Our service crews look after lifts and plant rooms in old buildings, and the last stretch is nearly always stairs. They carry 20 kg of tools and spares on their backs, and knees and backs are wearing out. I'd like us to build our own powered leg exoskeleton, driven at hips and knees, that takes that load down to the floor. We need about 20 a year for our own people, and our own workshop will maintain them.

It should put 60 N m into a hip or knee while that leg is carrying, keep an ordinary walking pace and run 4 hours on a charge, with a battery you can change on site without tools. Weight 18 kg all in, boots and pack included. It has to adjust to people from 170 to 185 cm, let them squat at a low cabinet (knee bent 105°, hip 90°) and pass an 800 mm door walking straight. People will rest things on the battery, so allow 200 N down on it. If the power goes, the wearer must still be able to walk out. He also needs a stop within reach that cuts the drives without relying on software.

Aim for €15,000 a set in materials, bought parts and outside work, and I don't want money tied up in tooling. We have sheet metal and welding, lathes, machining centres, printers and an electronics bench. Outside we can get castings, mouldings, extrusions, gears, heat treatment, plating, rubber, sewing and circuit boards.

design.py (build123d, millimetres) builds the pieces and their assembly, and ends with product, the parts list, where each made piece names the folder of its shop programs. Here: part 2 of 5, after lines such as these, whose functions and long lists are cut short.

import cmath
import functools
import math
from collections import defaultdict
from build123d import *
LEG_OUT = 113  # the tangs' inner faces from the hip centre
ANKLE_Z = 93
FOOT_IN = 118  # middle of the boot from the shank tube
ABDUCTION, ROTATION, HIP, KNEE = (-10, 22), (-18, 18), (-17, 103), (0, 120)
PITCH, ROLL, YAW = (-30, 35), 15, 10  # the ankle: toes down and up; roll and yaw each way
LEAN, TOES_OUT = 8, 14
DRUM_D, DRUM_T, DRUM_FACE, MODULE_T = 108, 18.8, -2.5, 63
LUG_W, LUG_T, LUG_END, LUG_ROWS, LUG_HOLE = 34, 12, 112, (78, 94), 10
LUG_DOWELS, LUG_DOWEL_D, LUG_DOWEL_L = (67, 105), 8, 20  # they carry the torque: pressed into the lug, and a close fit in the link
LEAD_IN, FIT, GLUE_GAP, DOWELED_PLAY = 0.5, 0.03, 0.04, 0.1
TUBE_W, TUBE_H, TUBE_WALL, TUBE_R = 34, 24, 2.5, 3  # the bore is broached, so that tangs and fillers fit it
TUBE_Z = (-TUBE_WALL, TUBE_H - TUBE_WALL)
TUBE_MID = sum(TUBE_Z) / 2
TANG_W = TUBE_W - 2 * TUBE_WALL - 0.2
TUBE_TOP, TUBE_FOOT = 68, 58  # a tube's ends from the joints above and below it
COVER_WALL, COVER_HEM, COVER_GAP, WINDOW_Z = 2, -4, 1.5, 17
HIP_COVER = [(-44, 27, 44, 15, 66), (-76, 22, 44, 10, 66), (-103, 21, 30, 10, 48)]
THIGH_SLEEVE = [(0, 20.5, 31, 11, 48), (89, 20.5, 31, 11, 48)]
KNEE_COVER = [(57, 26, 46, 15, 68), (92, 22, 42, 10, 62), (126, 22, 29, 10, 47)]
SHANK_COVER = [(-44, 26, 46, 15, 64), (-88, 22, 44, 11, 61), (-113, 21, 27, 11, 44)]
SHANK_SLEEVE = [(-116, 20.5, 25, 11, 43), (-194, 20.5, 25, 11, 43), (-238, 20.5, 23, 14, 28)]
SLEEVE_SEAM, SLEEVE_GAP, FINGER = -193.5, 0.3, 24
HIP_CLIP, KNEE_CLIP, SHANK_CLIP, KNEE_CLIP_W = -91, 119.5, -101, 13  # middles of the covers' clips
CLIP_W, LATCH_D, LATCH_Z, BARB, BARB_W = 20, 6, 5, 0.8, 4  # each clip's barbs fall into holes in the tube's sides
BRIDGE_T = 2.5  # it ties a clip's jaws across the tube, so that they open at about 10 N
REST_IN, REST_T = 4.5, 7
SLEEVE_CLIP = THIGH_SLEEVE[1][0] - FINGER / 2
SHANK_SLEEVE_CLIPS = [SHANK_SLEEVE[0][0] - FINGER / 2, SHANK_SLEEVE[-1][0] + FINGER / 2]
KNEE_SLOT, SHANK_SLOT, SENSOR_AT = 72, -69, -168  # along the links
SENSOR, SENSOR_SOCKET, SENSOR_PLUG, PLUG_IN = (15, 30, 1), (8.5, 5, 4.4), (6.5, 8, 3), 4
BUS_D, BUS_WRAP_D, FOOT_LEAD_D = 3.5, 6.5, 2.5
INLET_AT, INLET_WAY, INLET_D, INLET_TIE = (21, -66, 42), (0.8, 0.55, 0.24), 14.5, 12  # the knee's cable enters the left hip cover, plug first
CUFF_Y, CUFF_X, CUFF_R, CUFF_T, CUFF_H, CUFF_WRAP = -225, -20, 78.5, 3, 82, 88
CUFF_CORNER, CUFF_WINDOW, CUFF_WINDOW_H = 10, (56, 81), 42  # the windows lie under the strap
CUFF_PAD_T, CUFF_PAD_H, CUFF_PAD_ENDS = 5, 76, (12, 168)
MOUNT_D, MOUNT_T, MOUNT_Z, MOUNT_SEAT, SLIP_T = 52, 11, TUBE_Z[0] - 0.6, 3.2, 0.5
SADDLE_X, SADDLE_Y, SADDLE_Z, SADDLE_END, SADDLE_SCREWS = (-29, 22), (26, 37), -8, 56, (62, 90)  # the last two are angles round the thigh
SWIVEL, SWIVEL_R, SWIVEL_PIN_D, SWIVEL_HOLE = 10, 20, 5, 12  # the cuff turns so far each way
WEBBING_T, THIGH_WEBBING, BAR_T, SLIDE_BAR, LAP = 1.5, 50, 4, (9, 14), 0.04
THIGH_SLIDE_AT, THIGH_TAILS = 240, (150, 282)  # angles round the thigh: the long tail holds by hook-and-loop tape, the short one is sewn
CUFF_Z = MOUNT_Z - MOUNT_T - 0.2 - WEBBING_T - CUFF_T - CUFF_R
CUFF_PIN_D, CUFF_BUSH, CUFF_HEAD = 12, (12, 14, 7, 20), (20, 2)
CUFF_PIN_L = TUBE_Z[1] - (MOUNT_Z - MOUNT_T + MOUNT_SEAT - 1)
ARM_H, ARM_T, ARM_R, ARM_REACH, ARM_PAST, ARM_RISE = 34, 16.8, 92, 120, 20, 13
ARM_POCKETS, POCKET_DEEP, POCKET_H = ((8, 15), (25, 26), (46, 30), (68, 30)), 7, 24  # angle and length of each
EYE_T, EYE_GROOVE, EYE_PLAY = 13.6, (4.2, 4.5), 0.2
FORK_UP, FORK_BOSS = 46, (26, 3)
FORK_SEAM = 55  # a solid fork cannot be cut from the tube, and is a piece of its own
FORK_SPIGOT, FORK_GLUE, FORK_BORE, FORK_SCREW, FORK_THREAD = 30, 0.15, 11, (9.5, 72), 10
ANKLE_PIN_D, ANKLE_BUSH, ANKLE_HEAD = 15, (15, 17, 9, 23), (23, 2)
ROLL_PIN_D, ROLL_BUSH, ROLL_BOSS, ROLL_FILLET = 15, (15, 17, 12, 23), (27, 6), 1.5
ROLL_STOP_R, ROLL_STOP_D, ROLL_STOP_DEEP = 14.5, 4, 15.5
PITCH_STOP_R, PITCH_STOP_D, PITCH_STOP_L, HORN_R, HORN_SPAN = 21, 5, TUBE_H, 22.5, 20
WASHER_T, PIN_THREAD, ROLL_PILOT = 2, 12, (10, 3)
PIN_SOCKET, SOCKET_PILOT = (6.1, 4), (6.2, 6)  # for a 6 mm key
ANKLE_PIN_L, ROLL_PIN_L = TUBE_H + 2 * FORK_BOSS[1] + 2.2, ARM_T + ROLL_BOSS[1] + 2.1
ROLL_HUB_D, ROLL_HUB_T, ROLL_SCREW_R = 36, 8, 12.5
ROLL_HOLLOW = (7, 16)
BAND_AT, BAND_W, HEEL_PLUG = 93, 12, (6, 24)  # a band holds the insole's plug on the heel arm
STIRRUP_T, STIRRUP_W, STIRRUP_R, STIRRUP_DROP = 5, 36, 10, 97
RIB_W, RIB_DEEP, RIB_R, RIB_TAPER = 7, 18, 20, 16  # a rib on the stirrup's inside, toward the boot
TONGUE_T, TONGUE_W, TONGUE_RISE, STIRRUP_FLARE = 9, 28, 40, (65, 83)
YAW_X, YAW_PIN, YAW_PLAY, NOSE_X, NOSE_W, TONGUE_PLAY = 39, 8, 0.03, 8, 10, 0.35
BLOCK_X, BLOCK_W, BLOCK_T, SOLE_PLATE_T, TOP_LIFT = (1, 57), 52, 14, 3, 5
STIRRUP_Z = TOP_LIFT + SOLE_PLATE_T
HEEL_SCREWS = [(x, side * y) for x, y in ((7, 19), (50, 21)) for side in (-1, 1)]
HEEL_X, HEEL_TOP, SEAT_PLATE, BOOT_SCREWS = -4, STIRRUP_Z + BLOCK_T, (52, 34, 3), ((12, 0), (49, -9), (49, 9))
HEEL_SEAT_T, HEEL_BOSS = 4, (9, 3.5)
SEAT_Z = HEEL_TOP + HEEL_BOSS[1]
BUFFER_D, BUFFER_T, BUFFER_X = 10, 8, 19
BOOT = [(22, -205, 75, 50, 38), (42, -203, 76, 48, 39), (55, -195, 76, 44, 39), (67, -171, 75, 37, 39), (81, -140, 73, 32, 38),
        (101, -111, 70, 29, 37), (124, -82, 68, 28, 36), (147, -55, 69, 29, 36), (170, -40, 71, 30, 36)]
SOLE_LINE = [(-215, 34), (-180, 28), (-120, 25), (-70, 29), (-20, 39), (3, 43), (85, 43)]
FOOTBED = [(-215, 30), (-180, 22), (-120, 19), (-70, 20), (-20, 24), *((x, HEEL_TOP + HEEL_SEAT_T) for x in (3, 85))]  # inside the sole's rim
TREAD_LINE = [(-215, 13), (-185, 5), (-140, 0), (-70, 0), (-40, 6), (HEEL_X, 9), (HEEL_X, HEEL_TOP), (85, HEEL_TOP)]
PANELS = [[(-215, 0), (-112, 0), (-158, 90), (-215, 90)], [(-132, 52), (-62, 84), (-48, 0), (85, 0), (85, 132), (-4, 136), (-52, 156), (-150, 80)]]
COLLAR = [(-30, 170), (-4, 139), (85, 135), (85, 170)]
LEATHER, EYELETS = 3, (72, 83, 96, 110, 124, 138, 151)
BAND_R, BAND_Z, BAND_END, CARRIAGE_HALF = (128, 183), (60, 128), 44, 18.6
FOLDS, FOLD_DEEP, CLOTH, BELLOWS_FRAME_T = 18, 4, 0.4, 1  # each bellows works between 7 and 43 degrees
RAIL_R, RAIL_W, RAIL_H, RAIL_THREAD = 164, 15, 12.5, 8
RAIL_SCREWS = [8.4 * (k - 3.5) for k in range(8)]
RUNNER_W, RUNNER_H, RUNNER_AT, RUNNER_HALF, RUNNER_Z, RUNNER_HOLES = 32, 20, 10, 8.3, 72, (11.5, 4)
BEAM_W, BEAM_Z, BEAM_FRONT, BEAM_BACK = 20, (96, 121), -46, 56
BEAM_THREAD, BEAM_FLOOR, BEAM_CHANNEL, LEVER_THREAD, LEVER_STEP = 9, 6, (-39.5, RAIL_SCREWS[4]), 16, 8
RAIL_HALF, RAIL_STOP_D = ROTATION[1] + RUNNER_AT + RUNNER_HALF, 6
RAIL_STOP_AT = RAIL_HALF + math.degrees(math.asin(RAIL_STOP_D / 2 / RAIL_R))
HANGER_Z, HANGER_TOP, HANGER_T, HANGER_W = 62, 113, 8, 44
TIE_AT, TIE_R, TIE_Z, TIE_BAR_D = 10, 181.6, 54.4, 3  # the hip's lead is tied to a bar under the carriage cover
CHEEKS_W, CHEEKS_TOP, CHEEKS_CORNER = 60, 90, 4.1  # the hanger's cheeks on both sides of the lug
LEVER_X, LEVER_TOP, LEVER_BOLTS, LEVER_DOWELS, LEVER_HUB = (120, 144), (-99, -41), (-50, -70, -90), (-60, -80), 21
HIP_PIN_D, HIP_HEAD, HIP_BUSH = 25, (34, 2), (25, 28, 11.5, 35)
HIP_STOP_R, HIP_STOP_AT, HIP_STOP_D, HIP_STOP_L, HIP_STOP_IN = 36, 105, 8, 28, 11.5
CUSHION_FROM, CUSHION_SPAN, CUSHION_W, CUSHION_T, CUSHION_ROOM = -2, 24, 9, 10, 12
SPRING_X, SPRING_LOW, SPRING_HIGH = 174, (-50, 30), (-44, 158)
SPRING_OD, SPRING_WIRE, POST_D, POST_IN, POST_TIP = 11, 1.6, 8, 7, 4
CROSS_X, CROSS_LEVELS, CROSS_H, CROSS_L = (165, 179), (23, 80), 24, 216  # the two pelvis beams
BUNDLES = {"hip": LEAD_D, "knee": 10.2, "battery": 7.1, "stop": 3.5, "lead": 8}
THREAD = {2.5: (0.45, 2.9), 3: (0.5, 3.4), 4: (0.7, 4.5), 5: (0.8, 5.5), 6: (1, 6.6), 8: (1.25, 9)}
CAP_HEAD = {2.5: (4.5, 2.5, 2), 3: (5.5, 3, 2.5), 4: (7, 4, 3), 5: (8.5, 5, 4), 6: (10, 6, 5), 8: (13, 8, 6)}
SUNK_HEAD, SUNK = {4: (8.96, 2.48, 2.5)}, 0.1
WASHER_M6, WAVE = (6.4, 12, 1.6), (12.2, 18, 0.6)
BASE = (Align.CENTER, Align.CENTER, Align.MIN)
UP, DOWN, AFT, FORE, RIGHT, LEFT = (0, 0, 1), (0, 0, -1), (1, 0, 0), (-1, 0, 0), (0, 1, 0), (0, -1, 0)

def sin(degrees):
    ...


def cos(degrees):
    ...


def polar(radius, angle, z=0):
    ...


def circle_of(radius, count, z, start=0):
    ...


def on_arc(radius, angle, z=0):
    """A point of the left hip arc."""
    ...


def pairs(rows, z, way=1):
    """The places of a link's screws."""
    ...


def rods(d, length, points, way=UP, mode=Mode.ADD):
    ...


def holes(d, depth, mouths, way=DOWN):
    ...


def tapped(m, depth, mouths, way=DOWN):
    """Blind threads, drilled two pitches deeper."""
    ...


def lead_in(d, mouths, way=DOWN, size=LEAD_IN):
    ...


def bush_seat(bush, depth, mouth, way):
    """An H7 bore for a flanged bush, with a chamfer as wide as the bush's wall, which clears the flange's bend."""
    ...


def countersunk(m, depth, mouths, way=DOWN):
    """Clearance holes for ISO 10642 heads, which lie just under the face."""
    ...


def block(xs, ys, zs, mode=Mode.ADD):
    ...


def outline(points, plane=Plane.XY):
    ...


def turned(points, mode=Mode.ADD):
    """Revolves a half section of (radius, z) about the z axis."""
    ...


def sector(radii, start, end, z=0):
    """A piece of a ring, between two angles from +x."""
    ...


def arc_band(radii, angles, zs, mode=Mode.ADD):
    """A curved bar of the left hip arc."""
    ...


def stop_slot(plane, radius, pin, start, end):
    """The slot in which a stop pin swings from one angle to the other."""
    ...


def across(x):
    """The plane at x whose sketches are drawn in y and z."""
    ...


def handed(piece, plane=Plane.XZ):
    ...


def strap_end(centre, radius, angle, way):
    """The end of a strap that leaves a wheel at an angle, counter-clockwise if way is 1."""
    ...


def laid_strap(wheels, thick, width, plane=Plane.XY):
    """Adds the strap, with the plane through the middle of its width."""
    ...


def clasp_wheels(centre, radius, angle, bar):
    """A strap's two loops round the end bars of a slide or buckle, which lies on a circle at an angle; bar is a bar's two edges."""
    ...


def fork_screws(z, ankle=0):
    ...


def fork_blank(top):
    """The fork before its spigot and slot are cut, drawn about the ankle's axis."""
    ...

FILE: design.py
def make_ankle_fork():
    """Its spigot is glued and screwed into the shank tube. The knee's peak torque stresses the prongs to 230 MPa."""
    top = FORK_SEAM + FORK_SPIGOT
    with BuildPart() as fork:
        add(fork_blank(FORK_SEAM))
        with BuildSketch(at_y(FORK_SEAM)):  # the spigot
            with Locations((0, TUBE_MID)):
                RectangleRounded(TUBE_W - 2 * (TUBE_WALL + FORK_GLUE), TUBE_H - 2 * (TUBE_WALL + FORK_GLUE), 1)
        extrude(amount=FORK_SPIGOT, dir=RIGHT)
        chamfer(fork.edges().group_by(Axis.Y)[-1], LEAD_IN)
        with BuildSketch(Plane.YZ):  # the slot for the heel arm's eye
            with Locations((0, TUBE_MID)):
                SlotOverall(2 * FORK_UP, EYE_T + 2 * EYE_PLAY)
        extrude(amount=TUBE_W, both=True, mode=Mode.SUBTRACT)
        holes(FORK_BORE, top - FORK_UP + EYE_T / 2, [(0, top, TUBE_MID)], LEFT)  # the foot's lead and its plug pass here
        tapped(5, FORK_THREAD, fork_screws(TUBE_Z[0] + TUBE_WALL + FORK_GLUE), UP)
    return fork.part


def filler_blank(start, end):
    with BuildSketch() as plan:
        with Locations((0, (start + end) / 2)):
            RectangleRounded(TANG_W, end - start, 4)
    with BuildPart() as blank:
        extrude(plan.sketch, DRUM_T)
        chamfer(blank.edges().group_by(Axis.Z)[0] + blank.edges().group_by(Axis.Z)[-1], LEAD_IN)
    return blank.part


def make_knee_filler():
    """Lies in the thigh tube under the knee's lug: it takes the screws' squeeze and the dowels' ends."""
    with BuildPart() as filler:
        add(filler_blank(LUG_DOWELS[0] - LUG_DOWEL_D, LUG_DOWELS[1] + LUG_DOWEL_D))
        holes(THREAD[5][1], DRUM_T, pairs(LUG_ROWS, DRUM_T))
        holes(LUG_DOWEL_D + FIT, DRUM_T, [(0, y, DRUM_T) for y in LUG_DOWELS])
        holes(LUG_HOLE, DRUM_T, [(0, sum(LUG_ROWS) / 2, DRUM_T)])
    return filler.part


def make_cuff_filler():
    """Lies in the thigh tube round the cuff's pin."""
    with BuildPart() as filler:
        add(filler_blank(-10, 10))
        holes(CUFF_PIN_D + 0.5, DRUM_T, [(0, 0, DRUM_T)])
    return filler.part


def at_y(y):
    """The plane across a link at y, whose sketches are drawn in x and z."""
    return Plane.XZ.offset(-y)


def both_sides(points):
    return points + [(-x, z) for x, z in points[::-1]]


def cover_body(rows, wall=0):
    """A faceted cover's outside, or with a wall the room in it."""
    corner = 0.42 * wall
    return [outline(both_sides([(half - wall, COVER_HEM - wall), (half - wall, shoulder - corner), (crown - corner, top - wall)]), at_y(y))
            for y, half, shoulder, crown, top in rows]


def cover_shell(rows, clips, width=CLIP_W, rest=None):
    """The shell, and in it the clips that grip the tube; at rest, (y, z), two ribs pass a knock on the free end to the link."""
    loft(cover_body(rows), ruled=True)
    loft(cover_body(rows, COVER_WALL), ruled=True, mode=Mode.SUBTRACT)
    side, bead = TUBE_W / 2 + 0.1, TUBE_W / 2 - BARB
    ledge = math.sqrt(LATCH_D ** 2 - BARB_W ** 2) / 2 - 0.1
    barb = [(side + 0.5, LATCH_Z + ledge), (bead, LATCH_Z + ledge), (bead, LATCH_Z + 1), (side, LATCH_Z - ledge), (side + 0.5, LATCH_Z - ledge)]
    for middle in clips:
        start, end = middle - width / 2, middle + width / 2
        back = max(half_at(rows, start), half_at(rows, end)) - COVER_WALL + 0.3
        bridge = [(back, TUBE_Z[1] + BRIDGE_T), (0, TUBE_Z[1] + BRIDGE_T), (0, TUBE_Z[1]), (side, TUBE_Z[1])]
        jaw = [(back, COVER_HEM), *bridge, (side, -0.3), (bead, -1.5), (bead, -2.4), (side + 0.6, COVER_HEM)]
        for way in (-1, 1):
            extrude(outline([(way * x, z) for x, z in jaw], at_y(start)), width, dir=RIGHT)
            extrude(outline([(way * x, z) for x, z in barb], at_y(middle - BARB_W / 2)), BARB_W, dir=RIGHT)
    if rest:
        y, foot = rest
        back = half_at(rows, y) - COVER_WALL / 2
        for way in (-1, 1):
            extrude(outline([(way * x, foot + z) for x, z in ((back, 0), (11, 0), (11, 3), (back, 8))], at_y(y)), REST_T / 2, both=True)


def half_at(rows, y):
    """A cover's half width at y."""
    a, b = next((a, b) for a, b in zip(rows, rows[1:]) if (y - a[0]) * (y - b[0]) <= 0)
    return a[1] + (b[1] - a[1]) * (y - a[0]) / (b[0] - a[0])


def side_windows(start, end):
    with BuildSketch(Plane.YZ) as window:
        with Locations(((start + end) / 2, WINDOW_Z)):
            RectangleRounded(end - start, 2 * WINDOW_Z, 6, align=(Align.CENTER, Align.MAX))
    extrude(window.sketch, TUBE_W, both=True, mode=Mode.SUBTRACT)


def crown_slot(y):
    with BuildSketch(Plane.XY.offset(MODULE_T - 10)) as slot:
        with Locations((0, y)):
            RectangleRounded(12, 20, 3)
    extrude(slot.sketch, 20, mode=Mode.SUBTRACT)


def inlet_plane(along, side=-1):
    """The plane across a hip cover's cable inlet; along counts outward from the wall."""
    x, y, z = Vector(INLET_WAY).normalized()
    way = Vector(-side * x, y, z)
    return Plane(Vector(-side * INLET_AT[0], *INLET_AT[1:]) + way * along, (-side * y, -x, 0), way)


@functools.cache
def make_hip_cover_left():
    with BuildPart() as cover:
        rods(INLET_D + 4, 17, [INLET_AT], INLET_WAY)
        cover_shell(HIP_COVER, [HIP_CLIP], rest=(-TUBE_TOP - REST_IN, TUBE_Z[1]))
        holes(DRUM_D + 2 * COVER_GAP, 2 * MODULE_T, [(0, 0, 2 * COVER_HEM)], UP)
        holes(INLET_D, 40, [inlet_plane(-12).origin], INLET_WAY)
        for start, end, d in ((0, 10, INLET_D + 1), (-INLET_TIE - 3, 0, BUNDLES["knee"])):  # the tongue to which the cables are tied
            with BuildSketch(inlet_plane(start)) as tongue:
                Circle(d / 2)
                with Locations((-3, 0)):
                    Rectangle(d, d, align=(Align.MIN, Align.CENTER), mode=Mode.SUBTRACT)
            extrude(tongue.sketch, end - start)
    return cover.part


def make_hip_cover_right():
    return handed(make_hip_cover_left(), Plane.YZ)


def make_thigh_sleeve():
    length = THIGH_SLEEVE[1][0]
    with BuildPart() as sleeve:
        cover_shell(THIGH_SLEEVE, [SLEEVE_CLIP], FINGER, (REST_IN, TUBE_Z[1]))
        side_windows(-FINGER, length - FINGER)
    return sleeve.part


def make_knee_cover():
    with BuildPart() as cover:
        cover_shell(KNEE_COVER, [KNEE_CLIP], KNEE_CLIP_W, rest=(KNEE_COVER[0][0] + REST_IN, TUBE_Z[1] + LUG_T))
        crown_slot(KNEE_SLOT)
    return cover.part


def make_shank_cover():
    with BuildPart() as cover:
        cover_shell(SHANK_COVER, [SHANK_CLIP], rest=(-TUBE_TOP - REST_IN, TUBE_Z[1]))
        holes(DRUM_D + 2 * COVER_GAP, 2 * MODULE_T, [(0, 0, 2 * COVER_HEM)], UP)
        crown_slot(SHANK_SLOT)
    return cover.part


def make_shank_sleeve():
    top, bottom = SHANK_SLEEVE[0][0], SHANK_SLEEVE[-1][0]
    with BuildPart() as sleeve:
        cover_shell(SHANK_SLEEVE, SHANK_SLEEVE_CLIPS, FINGER)
        side_windows(bottom + FINGER, top - FINGER)
    return sleeve.part


def sensor_plugs():
    """Where the plugs' tips lie in a sensor's two sockets, and the way in which each comes out."""
    return [((0, way * (SENSOR[1] / 2 - PLUG_IN), SENSOR[2] + SENSOR_SOCKET[2] / 2), (0, way, 0)) for way in (1, -1)]


def make_attitude_sensor():
    (width, length, thick), (wide, deep, high) = SENSOR, SENSOR_SOCKET
    with BuildPart() as sensor:
        Box(width, length, thick, align=BASE)
        Box(12, 14, 2.6, align=BASE)  # shield
        for (_, y, z), (_, way, _) in sensor_plugs():
            block((-wide / 2, wide / 2), (way * length / 2, way * (length / 2 - deep)), (thick, thick + high))
            block((-SENSOR_PLUG[0] / 2, SENSOR_PLUG[0] / 2), (y, way * length), (z - SENSOR_PLUG[2] / 2, z + SENSOR_PLUG[2] / 2), Mode.SUBTRACT)
    return sensor.part


def make_sensor_plug():
    """With its tip on y = 0, and its latch on top."""
    width, length, high = SENSOR_PLUG
    with BuildPart() as plug:
        Box(width + FIT, length, high, align=(Align.CENTER, Align.MIN, Align.CENTER))
        block((-1.5, 1.5), (PLUG_IN + 0.3, length), (0, SENSOR_SOCKET[2] / 2 + 0.6))
    return plug.part


# ================================================================ Thigh cuff: drawn about the middle of its mount
THIGH_PLANE = Plane((CUFF_X, 0, CUFF_Z), AFT, LEFT)


def from_thigh(angle):
    return Vector(cos(angle), 0, sin(angle))


def saddle_screws(angle, radius):
    return [THIGH_PLANE.origin + from_thigh(angle) * radius + Vector(0, way * sum(SADDLE_Y) / 2, 0) for way in (-1, 1)]


def make_cuff_mount():
    """A disc that swivels on the thigh tube, with two saddles for the shell; the strap passes between them."""
    (front, back), (inner, outer), foot, corner = SADDLE_X, SADDLE_Y, MOUNT_Z - MOUNT_T, 4.1
    nook = (math.sqrt((MOUNT_D / 2 + corner) ** 2 - (inner - corner) ** 2), inner - corner)
    heel = [(CUFF_X + radius * cos(SADDLE_END), CUFF_Z + radius * sin(SADDLE_END)) for radius in (CUFF_R + CUFF_T + 8, CUFF_R)]
    with BuildPart() as mount:
        for y in (inner, -outer):
            extrude(outline([(front, SADDLE_Z), (back, SADDLE_Z), *heel, (front, heel[1][1])], at_y(y)), outer - inner, dir=RIGHT)
        holes(2 * (CUFF_R + CUFF_T), 2 * CUFF_H, [(CUFF_X, CUFF_H, CUFF_Z)], LEFT)
        with BuildSketch(Plane.XY.offset(foot)):
            Polygon((0, 0), nook, (nook[0], inner), (-nook[0], inner), (-nook[0], nook[1]), align=None)
            mirror(about=Plane.XZ)
            Circle(MOUNT_D / 2)
            with GridLocations(2 * nook[0], 2 * nook[1], 2, 2):
                Circle(corner, mode=Mode.SUBTRACT)
        extrude(amount=SADDLE_Z - foot)
        rods(MOUNT_D - 1, MOUNT_Z - SADDLE_Z, [(0, 0, SADDLE_Z)])
        holes(CUFF_BUSH[3] + 1, MOUNT_SEAT, [(0, 0, foot)], UP)
        bush_seat(CUFF_BUSH, MOUNT_T, (0, 0, foot + MOUNT_SEAT), UP)
        holes(SWIVEL_PIN_D - FIT, MOUNT_T, circle_of(SWIVEL_R, 2, MOUNT_Z, 90))  # the stop pin takes the lower one
        holes(11, MOUNT_T, circle_of(18, 4, MOUNT_Z, 45))
        for angle in SADDLE_SCREWS:
            holes(4, 16, saddle_screws(angle, CUFF_R + CUFF_T - 1), from_thigh(angle))  # M4
    return mount.part


def make_cuff_pin():
    with BuildPart() as pin:
        headed_pin(CUFF_PIN_D, CUFF_PIN_L, CUFF_HEAD, 6)
        key_socket(CUFF_HEAD)
    return pin.part


def make_slip_washer():
    """Lies between mount and tube, round the wave washer that keeps the cuff where it is turned."""
    with BuildPart() as washer:
        Cylinder(MOUNT_D / 2 - 1, SLIP_T, align=BASE)
        holes(WAVE[1] + 1, SLIP_T, [(0, 0, SLIP_T)])
        holes(SWIVEL_PIN_D + 0.5, SLIP_T, circle_of(SWIVEL_R, 2, SLIP_T, 90))
    return washer.part


def round_thigh(radii, start, end, height, mode=Mode.ADD):
    """A band round the thigh, between two angles from the front-to-back line."""
    extrude(THIGH_PLANE * sector(radii, start, end), height / 2, dir=LEFT, both=True, mode=mode)


def make_cuff_shell():
    with BuildPart() as shell:
        round_thigh((CUFF_R, CUFF_R + CUFF_T), 90 - CUFF_WRAP, 90 + CUFF_WRAP, CUFF_H)
        for way in (-1, 1):
            round_thigh((CUFF_R - 1, CUFF_R + CUFF_T + 1), *sorted(90 + way * angle for angle in CUFF_WINDOW), CUFF_WINDOW_H, Mode.SUBTRACT)
        fillet([e for e in shell.edges().filter_by(GeomType.LINE) if e.length < CUFF_T + 1], CUFF_CORNER)
        for angle in SADDLE_SCREWS:
            countersunk(4, CUFF_T + 1, saddle_screws(angle, CUFF_R), from_thigh(angle))
    return shell.part


def make_cuff_pad():
    with BuildPart() as pad:
        round_thigh((CUFF_R - CUFF_PAD_T, CUFF_R), *CUFF_PAD_ENDS, CUFF_PAD_H)
    return pad.part


def thigh_strap_wheels():
    """From the long tail through the slide, round the cuff, and through the slide again to the short tail."""
    radius = CUFF_R + CUFF_T + WEBBING_T / 2
    over, (first, second) = radius + WEBBING_T + LAP, clasp_wheels(0, radius + WEBBING_T / 2, THIGH_SLIDE_AT, SLIDE_BAR)
    return [strap_end(0, over, THIGH_TAILS[0], -1), (0, over), *first, (0, -radius), *second, (0, over), strap_end(0, over, THIGH_TAILS[1], 1)]


def make_thigh_strap():
    with BuildPart() as strap:
        laid_strap(thigh_strap_wheels(), WEBBING_T, THIGH_WEBBING, THIGH_PLANE)
    return strap.part


def make_strap_slide(webbing):
    with BuildPart() as slide:
        with BuildSketch():
            RectangleRounded(2 * SLIDE_BAR[1], webbing + 10, 5)
            with GridLocations(2 * SLIDE_BAR[0] - 7, 0, 2, 1):
                RectangleRounded(7, webbing + 3, 1.5, mode=Mode.SUBTRACT)
        extrude(amount=BAR_T)
    return slide.part


def buckle_bar(webbing):
    """The inner and outer edge of a buckle's end bars, from its middle."""
    return 0.55 * webbing + 7.5, 0.55 * webbing + 11


def make_buckle(webbing):
    """A closed side-release buckle."""
    (bar, end), width, high = buckle_bar(webbing), webbing + 6, 0.1 * webbing + 4.5
    length = 2 * end
    with BuildPart() as buckle:
        with BuildSketch():
            RectangleRounded(length, width, 0.1 * width)
            with GridLocations(2 * bar - 4.5, 0, 2, 1):
                Rectangle(4.5, webbing + 1, mode=Mode.SUBTRACT)
        extrude(amount=high)
        chamfer(buckle.faces().sort_by(Axis.Z)[-1].outer_wire().edges(), 1.5)
        for way in (-1, 1):
            block((way * bar, way * end), (-width, width), (BAR_T, high), Mode.SUBTRACT)
        holes(0.36 * length, 0.3 * high, [(-0.08 * length, way * 0.55 * width, high) for way in (-1, 1)])  # finger bays
        block((0.15 * length, 0.15 * length + 0.8), (-width, width), (0.5 * high, high), Mode.SUBTRACT)
    return buckle.part


# ================================================================ Ankle and foot
ARM_BEND = (ARM_REACH - ARM_R, ARM_R)  # centre of the heel arm's bend
ROLL_FACE = ARM_REACH - ARM_T / 2 - 1  # the roll hub bears on a bush's flange here
STIRRUP_BACK = ROLL_FACE - ROLL_HUB_T


def arm_pocket(angle):
    """The plane on the heel arm's outside from which a pocket is cut."""
    out = (sin(angle), -cos(angle), 0)
    return Plane(Vector(*ARM_BEND) + Vector(out) * (ARM_R + ARM_T / 2), (cos(angle), sin(angle), 0), out)


def pitch_sweep():
    """The shank's direction in the heel arm's side view, with the toes right down and right up."""
    return [90 - ARM_RISE + end for end in PITCH]


def fork_sweep(y):
    """What the fork's prongs pass over, on the heel arm's side at y."""
    with BuildSketch(at_y(y)) as swept:
        with Locations(Rot(0, 0, pitch_sweep()[0]) * Pos(0, -TUBE_W / 2 - 0.5)):
            Rectangle(2 * (FORK_UP + 2), 2 * FORK_UP, align=(Align.CENTER, Align.MIN))
    return swept.sketch


def roll_seats():
    """The mouth of each of the left heel arm's bush seats, and the way into it."""
    return [((ARM_REACH - ARM_T / 2, FOOT_IN, 0), AFT), ((ARM_REACH + ARM_T / 2 + ROLL_BOSS[1], FOOT_IN, 0), FORE)]


@functools.cache
def make_heel_arm_left():
    """Drawn about the ankle's pitch axis, y; the roll axis runs along x, FOOT_IN further in."""
    half, (down, up) = ARM_T / 2, pitch_sweep()
    with BuildPart() as arm:
        extrude(Pos(*ARM_BEND) * sector((ARM_R - half, ARM_R + half), -90, 0, -ARM_H / 2), ARM_H, dir=UP)
        block((0, ARM_BEND[0]), (-half, half), (-ARM_H / 2, ARM_H / 2))
        block((ARM_REACH - half, ARM_REACH + half), (ARM_R, FOOT_IN + ARM_PAST), (-ARM_H / 2, ARM_H / 2))
        with BuildSketch(at_y(0)) as eye:
            tangent = up + HORN_SPAN + math.degrees(math.acos(ARM_H / 2 / HORN_R))
            add(outline([(0, 0), *(polar(*corner)[:2] for corner in ((ARM_H / 2, 90), (HORN_R, up), (HORN_R, up + HORN_SPAN), (ARM_H / 2, tangent)))]))
            fillet(eye.vertices().sort_by_distance(polar(HORN_R, up + HORN_SPAN))[0], 5)
            Circle(ARM_H / 2)
        extrude(amount=half, both=True)
        for way in (-1, 1):
            extrude(fork_sweep(way * EYE_T / 2), half, dir=(0, way, 0), mode=Mode.SUBTRACT)
        with BuildSketch():  # the groove in the eye's front
            with Locations((-ARM_H / 2, 0)):
                SlotOverall(2 * EYE_GROOVE[1], EYE_GROOVE[0])
        extrude(amount=ARM_H, both=True, mode=Mode.SUBTRACT)
        for angle, length in ARM_POCKETS:
            with BuildSketch(arm_pocket(angle)):
                RectangleRounded(length, POCKET_H, 3.2)
            extrude(amount=-POCKET_DEEP, mode=Mode.SUBTRACT)
        holes(ANKLE_PIN_D - FIT, EYE_T, [(0, EYE_T / 2, 0)], LEFT)
        lead_in(ANKLE_PIN_D - FIT, [(0, EYE_T / 2, 0)], LEFT)
        extrude(stop_slot(at_y(0), PITCH_STOP_R, PITCH_STOP_D, down, up), half, both=True, mode=Mode.SUBTRACT)
        rods(*ROLL_BOSS, [roll_seats()[1][0]], FORE)
        for mouth, way in roll_seats():
            bush_seat(ROLL_BUSH, ARM_T, mouth, way)
        extrude(stop_slot(Plane(roll_seats()[0][0], RIGHT, AFT), ROLL_STOP_R, ROLL_STOP_D, -ROLL, ROLL), ROLL_STOP_DEEP, dir=AFT, mode=Mode.SUBTRACT)
    return arm.part


def make_heel_arm_right():
    return handed(make_heel_arm_left())


def headed_pin(d, length, head, thread):
    """A pin with its head under z = 0, and a thread in its end for the screw that holds the washer."""
    turned([(0, -head[1]), (head[0] / 2 - LEAD_IN, -head[1]), (head[0] / 2, LEAD_IN - head[1]), (head[0] / 2, 0), (d / 2, 0),
            (d / 2, length - LEAD_IN), (d / 2 - LEAD_IN, length), (0, length)])
    tapped(thread, PIN_THREAD, [(0, 0, length)])


def key_socket(head):
    """A key holds the pin here while its screw is turned."""
    with BuildSketch(Plane.XY.offset(-head[1])) as socket:
        RegularPolygon(PIN_SOCKET[0] / 2, 6, major_radius=False)
    extrude(socket.sketch, PIN_SOCKET[1], dir=UP, mode=Mode.SUBTRACT)
    holes(*SOCKET_PILOT, [(0, 0, -head[1])], UP)


def make_ankle_pin():
    with BuildPart() as pin:
        headed_pin(ANKLE_PIN_D, ANKLE_PIN_L, ANKLE_HEAD, 6)
        key_socket(ANKLE_HEAD)
    return pin.part


def make_roll_hub():
    with BuildPart() as hub:
        headed_pin(ROLL_PIN_D, ROLL_PIN_L, (ROLL_HUB_D, ROLL_HUB_T), 6)
        fillet([e for e in hub.edges().filter_by(GeomType.CIRCLE) if abs(e.arc_center.Z) < 0.01 and e.radius < ROLL_PIN_D], ROLL_FILLET)
        rods(ROLL_PILOT[0] - FIT, ROLL_PILOT[1], [(0, 0, -ROLL_HUB_T)], DOWN)  # pilot in the stirrup
        holes(*ROLL_HOLLOW, [(0, 0, -ROLL_HUB_T - ROLL_PILOT[1])], UP)
        holes(5, ROLL_HUB_T, circle_of(ROLL_SCREW_R, 4, 0, 45))  # M5
        holes(ROLL_STOP_D - FIT, ROLL_HUB_T, [(ROLL_STOP_R, 0, 0)])
    return hub.part


def make_ankle_washer():
    return make_washer(WASHER_M6[0], ANKLE_HEAD[0], WASHER_T)


def make_heel_plug():
    """A mated pair."""
    with BuildPart() as plug:
        Cylinder(HEEL_PLUG[0] / 2, HEEL_PLUG[1])
        chamfer(plug.edges().filter_by(GeomType.CIRCLE), 1)
        Cylinder(FOOT_LEAD_D / 2, HEEL_PLUG[1], mode=Mode.SUBTRACT)
    return plug.part


def make_heel_band():
    """Drawn across the heel arm, with the plug on top."""
    x, y, plug = ARM_T / 2, ARM_H / 2, HEEL_PLUG[0] / 2
    with BuildPart() as band:
        with BuildSketch(mode=Mode.PRIVATE) as inside:
            Rectangle(2 * x, 2 * y)
            with Locations((0, y + plug)):
                Circle(plug)
            lean = math.degrees(2 * math.atan2(plug, x))
            add(outline(both_sides([(x, y), (plug * sin(lean), y + plug + plug * cos(lean))])))
        with BuildSketch():
            offset(inside.sketch, 1)
            add(inside.sketch, mode=Mode.SUBTRACT)
        extrude(amount=BAND_W / 2, both=True)
    return band.part


def tongue_outline():
    """The stirrup's tongue about its yaw pin: a round waist, and a nose between the rubber buffers."""
    with BuildSketch() as sketch:
        Circle(TONGUE_W / 2)
        Rectangle(STIRRUP_FLARE[0] - YAW_X, TONGUE_W, align=(Align.MIN, Align.CENTER))
        SlotCenterPoint((0, 0), (NOSE_X + NOSE_W / 2 - YAW_X, 0), NOSE_W)
        fillet([v for v in sketch.vertices() if -TONGUE_W / 2 < v.X < -1], 2)
    return sketch.sketch


def stirrup_plan():
    """The stirrup seen from above, where its tongue flares to its whole width."""
    with BuildSketch() as sketch:
        with Locations((YAW_X, 0)):
            add(tongue_outline())
            Circle((YAW_PIN + YAW_PLAY) / 2, mode=Mode.SUBTRACT)
        add(outline(both_ways([(STIRRUP_FLARE[0], TONGUE_W / 2), (STIRRUP_FLARE[1], STIRRUP_W / 2), (2 * ARM_REACH, STIRRUP_W / 2)])))
    return sketch.sketch


def both_ways(points):
    return points + [(x, -y) for x, y in points[::-1]]


def by_roll_axis(back, up):
    """The x and z of a point that lies so far back along the roll axis, and so far above it."""
    return back * cos(ARM_RISE) - up * sin(ARM_RISE), ANKLE_Z + back * sin(ARM_RISE) + up * cos(ARM_RISE)


def stirrup_face():
    """The plane in which the stirrup meets the roll hub: x across, y up the upright, facing back."""
    x, z = by_roll_axis(STIRRUP_BACK, 0)
    return Plane((x, 0, z), RIGHT, (cos(ARM_RISE), 0, sin(ARM_RISE)))

def stirrup_blank():
    """Its side view: a tongue, from which a flange rises square to the roll axis, and the rib on that flange."""
    back, front, head, floor, neck = STIRRUP_BACK, STIRRUP_BACK - STIRRUP_T, STIRRUP_W / 2, -STIRRUP_DROP, TONGUE_T - STIRRUP_DROP
    kink = lambda up, z: ((-up - (ANKLE_Z - z) * cos(ARM_RISE)) / sin(ARM_RISE), z)
    knee, crook, root = by_roll_axis(back, floor), by_roll_axis(front, floor + STIRRUP_T), by_roll_axis(back - RIB_DEEP, neck)
    rise, tongue_top = by_roll_axis(back - TONGUE_RISE, neck), STIRRUP_Z + TONGUE_T
    near = lambda sketch, *corners: [sketch.vertices().sort_by_distance((*corner, 0))[0] for corner in corners]
    with BuildPart() as blank:
        with BuildSketch(at_y(0)) as flange:
            add(outline([(NOSE_X, STIRRUP_Z), kink(floor, STIRRUP_Z), knee, by_roll_axis(back, head), by_roll_axis(front, head), crook, rise, kink(neck, tongue_top), (NOSE_X, tongue_top)]))
            fillet(near(flange, knee), STIRRUP_R + STIRRUP_T)
            fillet(near(flange, crook), STIRRUP_R)
            fillet(near(flange, kink(floor, STIRRUP_Z), kink(neck, tongue_top)), RIB_R)
        extrude(amount=STIRRUP_W / 2, both=True)
        with BuildSketch(at_y(0)) as rib:
            add(outline([rise, by_roll_axis(front - STIRRUP_R, floor + 1), by_roll_axis(back - 1, floor + STIRRUP_R + STIRRUP_T), by_roll_axis(back - 1, head), by_roll_axis(front - 1, head),
                         by_roll_axis(back - RIB_DEEP, head - RIB_TAPER), root]))
            fillet(near(rib, root), RIB_R)
        extrude(amount=RIB_W / 2, both=True)
    return blank.part


def make_stirrup():
    """The walking load stretches it to 120 MPa at most, and lets the ankle sink by 2 mm."""
    face = stirrup_face()
    with BuildPart() as stirrup:
        add(stirrup_blank())
        extrude(stirrup_plan(), 2 * ANKLE_Z, dir=UP, mode=Mode.INTERSECT)
        with BuildSketch(face):  # the round head
            Rectangle(2 * STIRRUP_W, STIRRUP_W, align=(Align.CENTER, Align.MIN))
            Circle(STIRRUP_W / 2, mode=Mode.SUBTRACT)
        extrude(amount=-RIB_DEEP, mode=Mode.SUBTRACT)
        holes(ROLL_PILOT[0] + DOWELED_PLAY, ROLL_PILOT[1] + 0.5, [face.origin], -face.z_dir)
        holes(THREAD[5][1], STIRRUP_T, [face.from_local_coords(place) for place in circle_of(ROLL_SCREW_R, 4, 0, 45)], -face.z_dir)
    return stirrup.part


def heel_outline(z, grow=0):
    with BuildSketch(Plane.XY.offset(z)) as sketch:
        with Locations((sum(BLOCK_X) / 2, 0)):
            RectangleRounded(BLOCK_X[1] - BLOCK_X[0] + 2 * grow, BLOCK_W + 2 * grow, 5 + grow)
    return sketch.sketch


def buffer_places(z):
    return [(BUFFER_X, way * (NOSE_W + BUFFER_D - 0.6) / 2, z) for way in (-1, 1)]


def boot_screws(z):
    return [(x, y, z) for x, y in BOOT_SCREWS]


def heel_screws(z):
    return [(x, y, z) for x, y in HEEL_SCREWS]


def make_heel_block():
    """Holds the stirrup's tongue in the boot's heel; the pocket's flanks are the yaw stops."""
    half, far = TONGUE_W / 2, BLOCK_X[1] - YAW_X + 6
    with BuildPart() as heel:
        extrude(heel_outline(STIRRUP_Z), BLOCK_T, dir=UP)
        with BuildSketch(Plane.XY.offset(STIRRUP_Z)):
            with Locations((YAW_X, 0)):
                Circle(half + 0.3)
                Polygon(*both_ways([(-half * sin(YAW), half * cos(YAW)), (far * cos(YAW) - half * sin(YAW), far * sin(YAW) + half * cos(YAW))])[::-1], align=None)
            with Locations((NOSE_X + 12.5, 0)):
                RectangleRounded(27, 22, 5)
            with Locations(*[place[:2] for place in buffer_places(0)]):
                Circle(BUFFER_D / 2)
        extrude(amount=TONGUE_T + TONGUE_PLAY, mode=Mode.SUBTRACT)
        rods(*HEEL_BOSS, boot_screws(HEEL_TOP))
        holes(YAW_PIN - FIT, BLOCK_T, [(YAW_X, 0, STIRRUP_Z)], UP)
        holes(4, BLOCK_T, heel_screws(STIRRUP_Z), UP)  # M4
        holes(4, BLOCK_T, boot_screws(SEAT_Z))  # M4
    return heel.part


def make_sole_plate():
    with BuildPart() as plate:
        extrude(heel_outline(0), SOLE_PLATE_T, dir=UP)
        countersunk(4, SOLE_PLATE_T, heel_screws(0), UP)
        holes(YAW_PIN + FIT, SOLE_PLATE_T, [(YAW_X, 0, SOLE_PLATE_T)])
    return plate.part


def make_yaw_buffer():
    with BuildPart() as buffer:
        Cylinder(BUFFER_D / 2, BUFFER_T, align=BASE)
    return buffer.part


def oval(z, front, back, half_front, half_back, full, swing=0):
    """A level section of a boot or a pack; full is how square its front and its back are, and swing turns a boot's toe inward."""
    points = []
    for k in range(24):
        u, v = (math.copysign(abs(f(15 * k)) ** (2 / full[cos(15 * k) > 0]), f(15 * k)) if abs(f(15 * k)) > 1e-9 else 0 for f in (cos, sin))
        share = min(max((u + 0.4) / 0.9, 0), 1)
        x = (front + back) / 2 + u * (back - front) / 2
        points.append((x, v * (half_front + (half_back - half_front) * share * share * (3 - 2 * share)) + swing * min(x, 0) ** 2, z))
    return Face(Wire([Edge.make_spline(points, periodic=True, parameters=list(range(25)))]))


def boot_section(row, inset=0, swing=1 / 4000):
    z, toe, heel, ball, narrow = row
    return oval(z, toe + inset, heel - inset, ball - inset, narrow - inset, (2.6, 3), swing)


def below(line, mode, lift=0):
    """Keeps or cuts all that lies under a line drawn in x and z."""
    extrude(outline([(x, z + lift) for x, z in line] + [(line[-1][0], -20), (line[0][0], -20)], at_y(-80)), 160, dir=RIGHT, mode=mode)


@functools.cache
def boot_last():
    with BuildPart() as last:
        loft([boot_section(row) for row in BOOT])
    return last.part


@functools.cache
def make_boot_upper_left():
    layers = []
    for panel, proud in [(panel, 1) for panel in PANELS] + [(COLLAR, 2)]:
        with BuildPart() as layer:
            loft([boot_section(row, -proud) for row in BOOT])
            extrude(outline(panel, at_y(0)), 80, both=True, mode=Mode.INTERSECT)
        layers.append(layer.part)
    with BuildPart() as upper:
        add([boot_last(), *layers])
        loft([boot_section((z - 1, toe + 2 * LEATHER * (z > 50), *rest), LEATHER) for z, toe, *rest in BOOT], mode=Mode.SUBTRACT)
        below([(-215, 168), (-36, 168), (-20, 156), (20, 151), (85, 149)], Mode.INTERSECT)
        below(SOLE_LINE, Mode.SUBTRACT)
    return upper.part


@functools.cache
def make_boot_laces_left():
    """With their eyelets, and the bow."""
    def over(z, y, proud):
        hit, normal = min(boot_last().find_intersection_points(Axis((-300, y, z), AFT)), key=lambda found: found[0].X)
        return hit + normal * proud

    middle = lambda z: over(z, 0, 0).X ** 2 / 4000
    spots = [[(z - 7, middle(z) + way * 19) for way in (-1, 1)] for z in EYELETS]
    eyes = [[over(*spot, 3) for spot in two] for two in spots]
    with BuildPart() as laces:
        for spot in sum(spots, []):
            out = over(*spot, 1) - over(*spot, 0)
            rods(9, 2, [over(*spot, 0.8)], out)
            holes(6, 1, [over(*spot, 2)], out)
        for low, high, z in zip(eyes, eyes[1:], (sum(two) / 2 for two in zip(EYELETS, EYELETS[1:]))):
            cross = over(z, middle(z), 4.5)
            for eye in low + high:
                rods(3, (eye - cross).length, [cross], eye - cross)
            with Locations(cross):
                Sphere(3.6)
        with Locations(*sum(eyes, [])):
            Sphere(2.2)
        for way in (-1, 1):
            loop, tail = Vector(-0.75, 0.65 * way, -0.1).normalized(), Vector(-0.75, 0.4 * way, -0.45)
            with Locations(Plane(cross + loop * 13, (0.65 * way, 0.75, 0), loop.cross(Vector(0.65 * way, 0.75, 0)))):
                Torus(12, 1.4)
            rods(2.8, 52, [cross], tail)
    return laces.part


def foot_room(inset, line=FOOTBED):
    """All that lies over the footbed, inside the sole's rim."""
    with BuildPart() as room:
        extrude(boot_section((0, *BOOT[0][1:]), inset), 50, dir=UP)
        below(line, Mode.SUBTRACT)
    return room.part


@functools.cache
def make_boot_sole_left():
    with BuildPart() as sole:
        extrude(boot_section((0, *BOOT[0][1:]), -3), 50, dir=UP)
        below(SOLE_LINE, Mode.INTERSECT)
        below(TREAD_LINE, Mode.SUBTRACT)
        add(foot_room(LEATHER + 1), mode=Mode.SUBTRACT)
        with Locations(*[(x, 0, 0) for x in range(-185, -60, 15)]):  # tread
            Box(4, 140, 8, mode=Mode.SUBTRACT)
        holes(HEEL_BOSS[0] + 1, 50, boot_screws(0), UP)  # punched for the heel block's bosses
    return sole.part


def heel_blank(low, high):
    extrude(boot_section((low, *BOOT[0][1:]), -3, 0), high - low, dir=UP)
    block((-215, HEEL_X), (-60, 60), (low, high), Mode.SUBTRACT)


def make_boot_heel():
    """A ring round the heel block, notched behind for the stirrup."""
    half = TONGUE_W / 2 + 5
    with BuildPart() as heel:
        heel_blank(TOP_LIFT, HEEL_TOP)
        extrude(heel_outline(TOP_LIFT, 0.3), HEEL_TOP - TOP_LIFT, dir=UP, mode=Mode.SUBTRACT)
        extrude(outline(both_ways([(BLOCK_X[1], half), (85, half + 7)]), Plane.XY.offset(STIRRUP_Z - 0.8)), BLOCK_T + 1, dir=UP, mode=Mode.SUBTRACT)
        with BuildSketch(Plane.XY.offset(TOP_LIFT + 2.5)):  # hollows in its sides
            for way in (-1, 1):
                add(outline([(x, way * y) for x, y in ((0, 28.3), (38, 28.3), (38, 33), (0, 37.5))][::way]))
        extrude(amount=HEEL_TOP, mode=Mode.SUBTRACT)
    return heel.part


def make_top_lift():
    with BuildPart() as lift:
        heel_blank(0, TOP_LIFT)
        holes(SUNK_HEAD[4][0] + 1, TOP_LIFT, heel_screws(0), UP)
    return lift.part


def make_seat_plate():
    """Lies in the boot under the insole."""
    length, width, thick = SEAT_PLATE
    with BuildPart() as plate:
        with BuildSketch():
            with Locations(((BOOT_SCREWS[0][0] + BOOT_SCREWS[1][0]) / 2, 0)):
                RectangleRounded(length, width, 8)
        extrude(amount=thick)
        countersunk(4, thick, boot_screws(thick))
    return plate.part


@functools.cache
def make_insole_left():
    line = [(x, SEAT_Z + SEAT_PLATE[2] if x > 0 else z) for x, z in FOOTBED]
    with BuildPart() as insole:
        add(foot_room(9, line))
        below(line, Mode.INTERSECT, 1.5)
    return insole.part


# ================================================================ Hip arc
LUG_R = (LEG_OUT + TUBE_Z[1], LEG_OUT + TUBE_Z[1] + LUG_T)  # the hip module's lug, from the hip centre
BEAM_R = (RAIL_R - BEAM_W / 2, RAIL_R + BEAM_W / 2)
BAND_MID = (sum(BAND_R) / 2, sum(BAND_Z) / 2)
FLANGE_AT, FLANGE_WALL = BAND_END + 3, 3


def radial(angle, radius=0, z=0):
    """The plane across the left hip arc at an angle: x outward, y up, facing the front."""
    return Plane(on_arc(radius, angle, z), on_arc(1, angle), on_arc(1, angle - 90))


def lever_bolts(z, places=LEVER_BOLTS):
    return [(sum(LEVER_X) / 2, y, z) for y in places]


@functools.cache
def make_arc_beam_left():
    low, high = BEAM_Z
    with BuildPart() as beam:
        with BuildSketch(Plane.XY.offset(low)) as plan:
            add(sector(BEAM_R, BEAM_FRONT - 90, BEAM_BACK - 90))
            near, far = LEVER_TOP[0] + 2, LEVER_TOP[1]
            Polygon((LEVER_X[0], near), on_arc(BEAM_R[1], BEAM_BACK)[:2], (LEVER_X[1], near + 2), (LEVER_X[1], far), (LEVER_X[0], far), align=None)
            fillet(plan.vertices().sort_by_distance((LEVER_X[0], near, 0))[0], 12)
            fillet(plan.vertices().group_by(Axis.Y)[-1], 5)
        extrude(amount=high - low)
        with BuildSketch(Plane.XY.offset(high)):  # the lightly loaded front is a channel
            SlotArc(CenterArc((0, 0), RAIL_R, BEAM_CHANNEL[0] - 90, BEAM_CHANNEL[1] - BEAM_CHANNEL[0], mode=Mode.PRIVATE), 14)
        extrude(amount=BEAM_FLOOR + low - high, mode=Mode.SUBTRACT)
        screws = [on_arc(RAIL_R, angle, high) for angle in RAIL_SCREWS]
        holes(THREAD[5][1], high - low, screws)
        holes(10, high - low - BEAM_FLOOR, screws)
        holes(THREAD[8][1], high - low, lever_bolts(high))
        holes(14, CAP_HEAD[8][1] + 0.5, lever_bolts(high))
        holes(5 + FIT, 6, lever_bolts(low, LEVER_DOWELS), UP)
        holes(RAIL_STOP_D - FIT, 10, [on_arc(RAIL_R, way * RAIL_STOP_AT, low) for way in (-1, 1)], UP)
        tapped(6, BEAM_THREAD, [on_arc(BEAM_R[1], FLANGE_AT, (low + high) / 2)], on_arc(-1, FLANGE_AT))
        tapped(4, BEAM_THREAD, [on_arc(RAIL_R, BEAM_FRONT, (low + high) / 2)], -radial(BEAM_FRONT).z_dir)
    return beam.part


def make_arc_beam_right():
    return handed(make_arc_beam_left())


def rail_section(play, angle):
    half, top = RAIL_W / 2 + play, BEAM_Z[0]
    foot, waist = top - RAIL_H - play, top - RAIL_H + 3.5
    flank = [(half, top), (half, waist + 1.5), (half - 1.5, waist), (half, waist - 1.5), (half, foot)]
    return outline([(RAIL_R + x, z) for x, z in both_sides(flank)], radial(angle))


def make_guide_rail():
    with BuildPart() as rail:
        revolve(rail_section(0, -RAIL_HALF), Axis.Z, 2 * RAIL_HALF)
        holes(5, RAIL_THREAD, [on_arc(RAIL_R, angle, BEAM_Z[0]) for angle in RAIL_SCREWS])
    return rail.part


def runner_screws(z, at=0):
    return [on_arc(RAIL_R + r * RUNNER_HOLES[0], at + way * RUNNER_HOLES[1], z) for r in (-1, 1) for way in (-1, 1)]


def make_guide_runner():
    with BuildPart() as runner:
        arc_band((RAIL_R - RUNNER_W / 2, RAIL_R + RUNNER_W / 2), (-RUNNER_HALF, RUNNER_HALF), (RUNNER_Z, RUNNER_Z + RUNNER_H))
        revolve(rail_section(0.03, -RAIL_HALF), Axis.Z, 2 * RAIL_HALF, mode=Mode.SUBTRACT)
        holes(4, 7.5, runner_screws(RUNNER_Z), UP)
    return runner.part


def cover_screws(z):
    return [(x, HANGER_T / 2 - LUG_R[0], z) for x in (-16, 16)]


def make_hip_hanger():
    """Carries the hip module under the two runners. Its upright and two cheeks stand round the module's lug."""
    back, reach, inner = HANGER_T - LUG_R[0], RUNNER_AT + RUNNER_HOLES[1] + 2, RAIL_R - RUNNER_W / 2
    with BuildPart() as hanger:
        with BuildSketch(Plane.XY.offset(HANGER_Z)):  # the plate is bent most beside the lug's slot, and widens there to its full span
            add(sector((inner - 1, inner + RUNNER_W), -90 - reach, -90 + reach))
            Polygon(*both_sides([on_arc(RAIL_R, reach)[:2], on_arc(inner - 1, reach)[:2], (CHEEKS_W / 2, back)]), align=None)
        extrude(amount=RUNNER_Z - HANGER_Z)
        with BuildSketch(Plane.XY.offset(RUNNER_Z)):
            with Locations((0, back)):
                Rectangle(CHEEKS_W, 24, align=(Align.CENTER, Align.MAX))
            Circle(inner - 1, mode=Mode.INTERSECT)
        extrude(amount=CHEEKS_TOP - RUNNER_Z)
        block((-HANGER_W / 2, HANGER_W / 2), (-LUG_R[0], back), (CHEEKS_TOP, HANGER_TOP))
        with BuildSketch(Plane.XY.offset(HANGER_Z)):
            with Locations((0, -LUG_R[0])):
                RectangleRounded(LUG_W + 2 * CHEEKS_CORNER, LUG_T + 0.6, CHEEKS_CORNER, align=(Align.CENTER, Align.MAX))
        extrude(amount=HANGER_TOP - HANGER_Z, mode=Mode.SUBTRACT)
        holes(THREAD[5][1], HANGER_T, [(x, back, y) for x, y, _ in pairs(LUG_ROWS, 0)], LEFT)
        holes(LUG_DOWEL_D + FIT, HANGER_T, [(0, back, z) for z in LUG_DOWELS], LEFT)
        for at in (-RUNNER_AT, RUNNER_AT):
            holes(THREAD[4][1], RUNNER_Z - HANGER_Z, runner_screws(HANGER_Z, at), UP)
        holes(14, RUNNER_Z - HANGER_Z, [on_arc(RAIL_R, at, HANGER_Z) for at in (-RUNNER_AT, 0, RUNNER_AT)], UP)
        tapped(3, 8, cover_screws(HANGER_TOP))
    return hanger.part


def make_carriage_cover():
    angles = (-CARRIAGE_HALF, CARRIAGE_HALF)
    with BuildPart() as cover:
        arc_band(BAND_R, angles, BAND_Z)
        chamfer(cover.faces().sort_by(Axis.Z)[-1].edges().filter_by(GeomType.CIRCLE), 1)
        arc_band((BAND_R[0] + COVER_WALL, BAND_R[1] - COVER_WALL), angles, (BAND_Z[0], BAND_Z[1] - COVER_WALL), Mode.SUBTRACT)
        for way in (-1, 1):  # ribs behind the two strips that the hanger's notch leaves
            arc_band((BAND_R[0], BAND_R[0] + 9), sorted((way * CARRIAGE_HALF, way * (CARRIAGE_HALF - 1))), (BAND_Z[0], BAND_Z[1] - COVER_WALL))
        block((-CHEEKS_W / 2 - 1, CHEEKS_W / 2 + 1), (-LUG_R[0], -LEG_OUT), (BAND_Z[0], HANGER_TOP), Mode.SUBTRACT)
        for angle in (-TIE_AT, TIE_AT):
            bar = radial(angle, TIE_R, TIE_Z + (BUNDLES["lead"] - TIE_BAR_D) / 2)
            rods(TIE_BAR_D, 9, [bar.offset(-4.5).origin], bar.z_dir)
            rods(TIE_BAR_D - 0.4, 4, [bar.offset(along).origin for along in (-3.1, 3.1)])
        rods(10, BAND_Z[1] - HANGER_TOP, cover_screws(HANGER_TOP))
        holes(THREAD[3][1], 4, cover_screws(HANGER_TOP), UP)
        holes(6.4, BAND_Z[1], cover_screws(HANGER_TOP + 4), UP)
    return cover.part


def band_outline(inset):
    """The hip band's cross-section, with its corners cut."""
    w, h, cut = (BAND_R[1] - BAND_R[0]) / 2 - inset, (BAND_Z[1] - BAND_Z[0]) / 2 - inset, 2
    return both_sides([(w - cut, h), (w, h - cut), (w, cut - h), (w - cut, -h)])


def make_bellows_frame():
    """Stiffens each end of a bellows."""
    with BuildPart() as frame:
        extrude(outline(band_outline(0)), BELLOWS_FRAME_T, dir=UP)
        extrude(outline(band_outline(FOLD_DEEP)), BELLOWS_FRAME_T, dir=UP, mode=Mode.SUBTRACT)
    return frame.part


def make_bellows(start, end):
    angles = [start + (end - start) * k / (2 * FOLDS) for k in range(2 * FOLDS + 1)]
    thick = min(CLOTH * math.hypot(1, FOLD_DEEP / math.radians(angles[1] - start) / BAND_MID[0]), 1.5)
    planes = [radial(angle, *BAND_MID).offset((k / FOLDS - 1) * BELLOWS_FRAME_T) for k, angle in enumerate(angles)]  # between its frames
    with BuildPart() as bellows:
        for inset, mode in ((0.3, Mode.ADD), (0.3 + thick, Mode.SUBTRACT)):
            loft([outline(band_outline(inset + FOLD_DEEP * (k % 2)), plane) for k, plane in enumerate(planes)], ruled=True, mode=mode)
    return bellows.part


def make_front_bellows():
    return make_bellows(-BAND_END, TOES_OUT - CARRIAGE_HALF)


def make_rear_bellows():
    return make_bellows(TOES_OUT + CARRIAGE_HALF, BAND_END)


def beam_room(angles):
    arc_band((BEAM_R[0] - 0.5, BEAM_R[1]), angles, (BEAM_Z[0] - 0.3, BEAM_Z[1]), Mode.SUBTRACT)


@functools.cache
def make_arc_nose_left():
    face = radial(BEAM_FRONT, *BAND_MID)
    width, height, bulge = BAND_R[1] - BAND_R[0], BAND_Z[1] - BAND_Z[0], 13
    screw = on_arc(RAIL_R, BEAM_FRONT, sum(BEAM_Z) / 2)
    with BuildPart() as nose:
        with BuildSketch(Plane(face.origin, face.z_dir, -face.x_dir)):  # bowed from top to bottom
            with BuildLine():
                ThreePointArc((1, -height / 2), (bulge, 0), (1, height / 2))
                Polyline((1, height / 2), (0, height / 2), (0, -height / 2), (1, -height / 2))
            make_face()
        extrude(amount=width / 2, both=True)
        with BuildSketch(Plane(face.origin, face.x_dir, DOWN)):  # and drawn in at both sides
            Polygon((-width / 2, 0), (width / 2, 0), (width / 2, 1), (width / 2 - 9, bulge + 1), (9 - width / 2, bulge + 1), (-width / 2, 1), align=None)
        extrude(amount=height / 2, both=True, mode=Mode.INTERSECT)
        arc_band(BAND_R, (BEAM_FRONT, -BAND_END), BAND_Z)
        beam_room((BEAM_FRONT, -BAND_END))
        bevel = [(-width / 2 - 1, height / 2 - 13), (6 - width / 2, height / 2 + 1), (-width / 2 - 1, height / 2 + 1)]  # clears the waist strap when the leg is spread
        extrude(outline(bevel, face), bulge + 2, both=True, mode=Mode.SUBTRACT)
        for xs, ys in (((-20, 20), (-21, -2)), ((-20, -5), (1, 21))):  # hollows
            extrude(outline([(xs[0], ys[0]), (xs[1], ys[0]), (xs[1], ys[1]), (xs[0], ys[1])], face.offset(-8)), 14, dir=face.z_dir, mode=Mode.SUBTRACT)
        holes(THREAD[4][1], 20, [screw], face.z_dir)
        holes(8, 20, [Vector(screw) + face.z_dir * 5], face.z_dir)
    return nose.part


def make_arc_nose_right():
    return handed(make_arc_nose_left())


def make_bellows_flange():
    """Drawn straight outboard; it closes the rear bellows."""
    half = FLANGE_AT - BAND_END
    with BuildPart() as flange:
        arc_band(BAND_R, (-half, half), BAND_Z)
        beam_room((-half, half))
        arc_band((BAND_R[0] + 3, BAND_R[1] - 3), (-half, half), (BAND_Z[0] + 3, BEAM_Z[0] - 3), Mode.SUBTRACT)
        arc_band((BAND_R[0] + 3, BEAM_R[0] - 3), (-half, half), (BAND_Z[0] + 3, BAND_Z[1] - 3), Mode.SUBTRACT)
        arc_band(BAND_R, (-half, 0.8 - half), (BAND_Z[0], BEAM_Z[0] - 0.3))
        arc_band((BAND_R[0], BEAM_R[0] - 0.5), (-half, 0.8 - half), BAND_Z)
        holes(THREAD[6][1], FLANGE_WALL + 1, [on_arc(BEAM_R[1] - 1, 0, sum(BEAM_Z) / 2)], LEFT)
        holes(15, 10, [on_arc(BEAM_R[1] + FLANGE_WALL, 0, sum(BEAM_Z) / 2)], LEFT)
    return flange.part


# ================================================================ Abduction hinge
def cushion_ends():
    """The buffer's two ends, as angles in the lever: its foot, and the middle of the dowel that just touches it."""
    touch = HIP_STOP_AT + CUSHION_FROM
    return touch - math.degrees(HIP_STOP_D / 2 / HIP_STOP_R) - CUSHION_SPAN, touch


def cushion_band(width):
    """From the buffer's foot to just past the dowel's middle, with round ends."""
    (foot, touch), end = cushion_ends(), math.degrees(width / 2 / HIP_STOP_R)
    with BuildSketch() as band:
        SlotArc(CenterArc((0, 0), HIP_STOP_R, foot + end, touch - 4 - foot - end, mode=Mode.PRIVATE), width)
    return band.sketch


def make_hip_buffer():
    """Its foot bears on the pocket's end; it is narrower than the pocket, and so has room to bulge."""
    touch = cushion_ends()[1]
    with BuildPart() as buffer:
        with BuildSketch():
            add(cushion_band(CUSHION_W))
            add(sector((HIP_STOP_R - CUSHION_W, HIP_STOP_R + CUSHION_W), touch - 4.5, touch + 10), mode=Mode.SUBTRACT)
            with Locations(polar(HIP_STOP_R, touch)):
                Circle(HIP_STOP_D / 2, mode=Mode.SUBTRACT)
        extrude(amount=CUSHION_T)
    return buffer.part


@functools.cache
def make_abduction_lever_left():
    front, back = LEVER_X
    with BuildPart() as lever:
        with BuildSketch(across(front)):
            Polygon((LEVER_HUB, 0), (LEVER_HUB, 47), (LEVER_TOP[1], BEAM_Z[0]), (LEVER_TOP[0], BEAM_Z[0]), (LEVER_TOP[0], BEAM_Z[0] - 20), (-60, 20),
                    polar(LEVER_HUB, -130)[:2], align=None)
            Circle(LEVER_HUB)
            with BuildSketch(mode=Mode.SUBTRACT) as window:
                Polygon((-22, 54), (-42, 72), (-83, 72), (-60, 41), (-30, 41), align=None)
                fillet(window.vertices(), 4.5)
        extrude(amount=back - front)
        block((front, front + LEVER_STEP), (LEVER_TOP[0], LEVER_HUB), (LEVER_HUB + 1, BEAM_Z[0] - LEVER_THREAD - 5), Mode.SUBTRACT)
        block((front, front + LEVER_STEP), (LEVER_TOP[0], -LEVER_HUB - 1), (-LEVER_HUB, LEVER_HUB + 1), Mode.SUBTRACT)
        for x, way in zip(LEVER_X, (AFT, FORE)):
            bush_seat(HIP_BUSH, back - front, (x, 0, 0), way)
        extrude(stop_slot(across(back), HIP_STOP_R, HIP_STOP_D, *(HIP_STOP_AT + end for end in ABDUCTION)), back - front, dir=FORE, mode=Mode.SUBTRACT)
        extrude(across(front + LEVER_STEP) * cushion_band(CUSHION_ROOM), CUSHION_T, dir=AFT, mode=Mode.SUBTRACT)
        holes(POST_D - FIT, back - front, [(back, *SPRING_LOW)], FORE)
        tapped(8, LEVER_THREAD, lever_bolts(BEAM_Z[0]))
        holes(5 - FIT, 6, lever_bolts(BEAM_Z[0], LEVER_DOWELS))
    return lever.part


def make_abduction_lever_right():
    return handed(make_abduction_lever_left())


def slide_screws(x):
    return [(x, y, z) for z in CROSS_LEVELS for y in (-11, 11)]
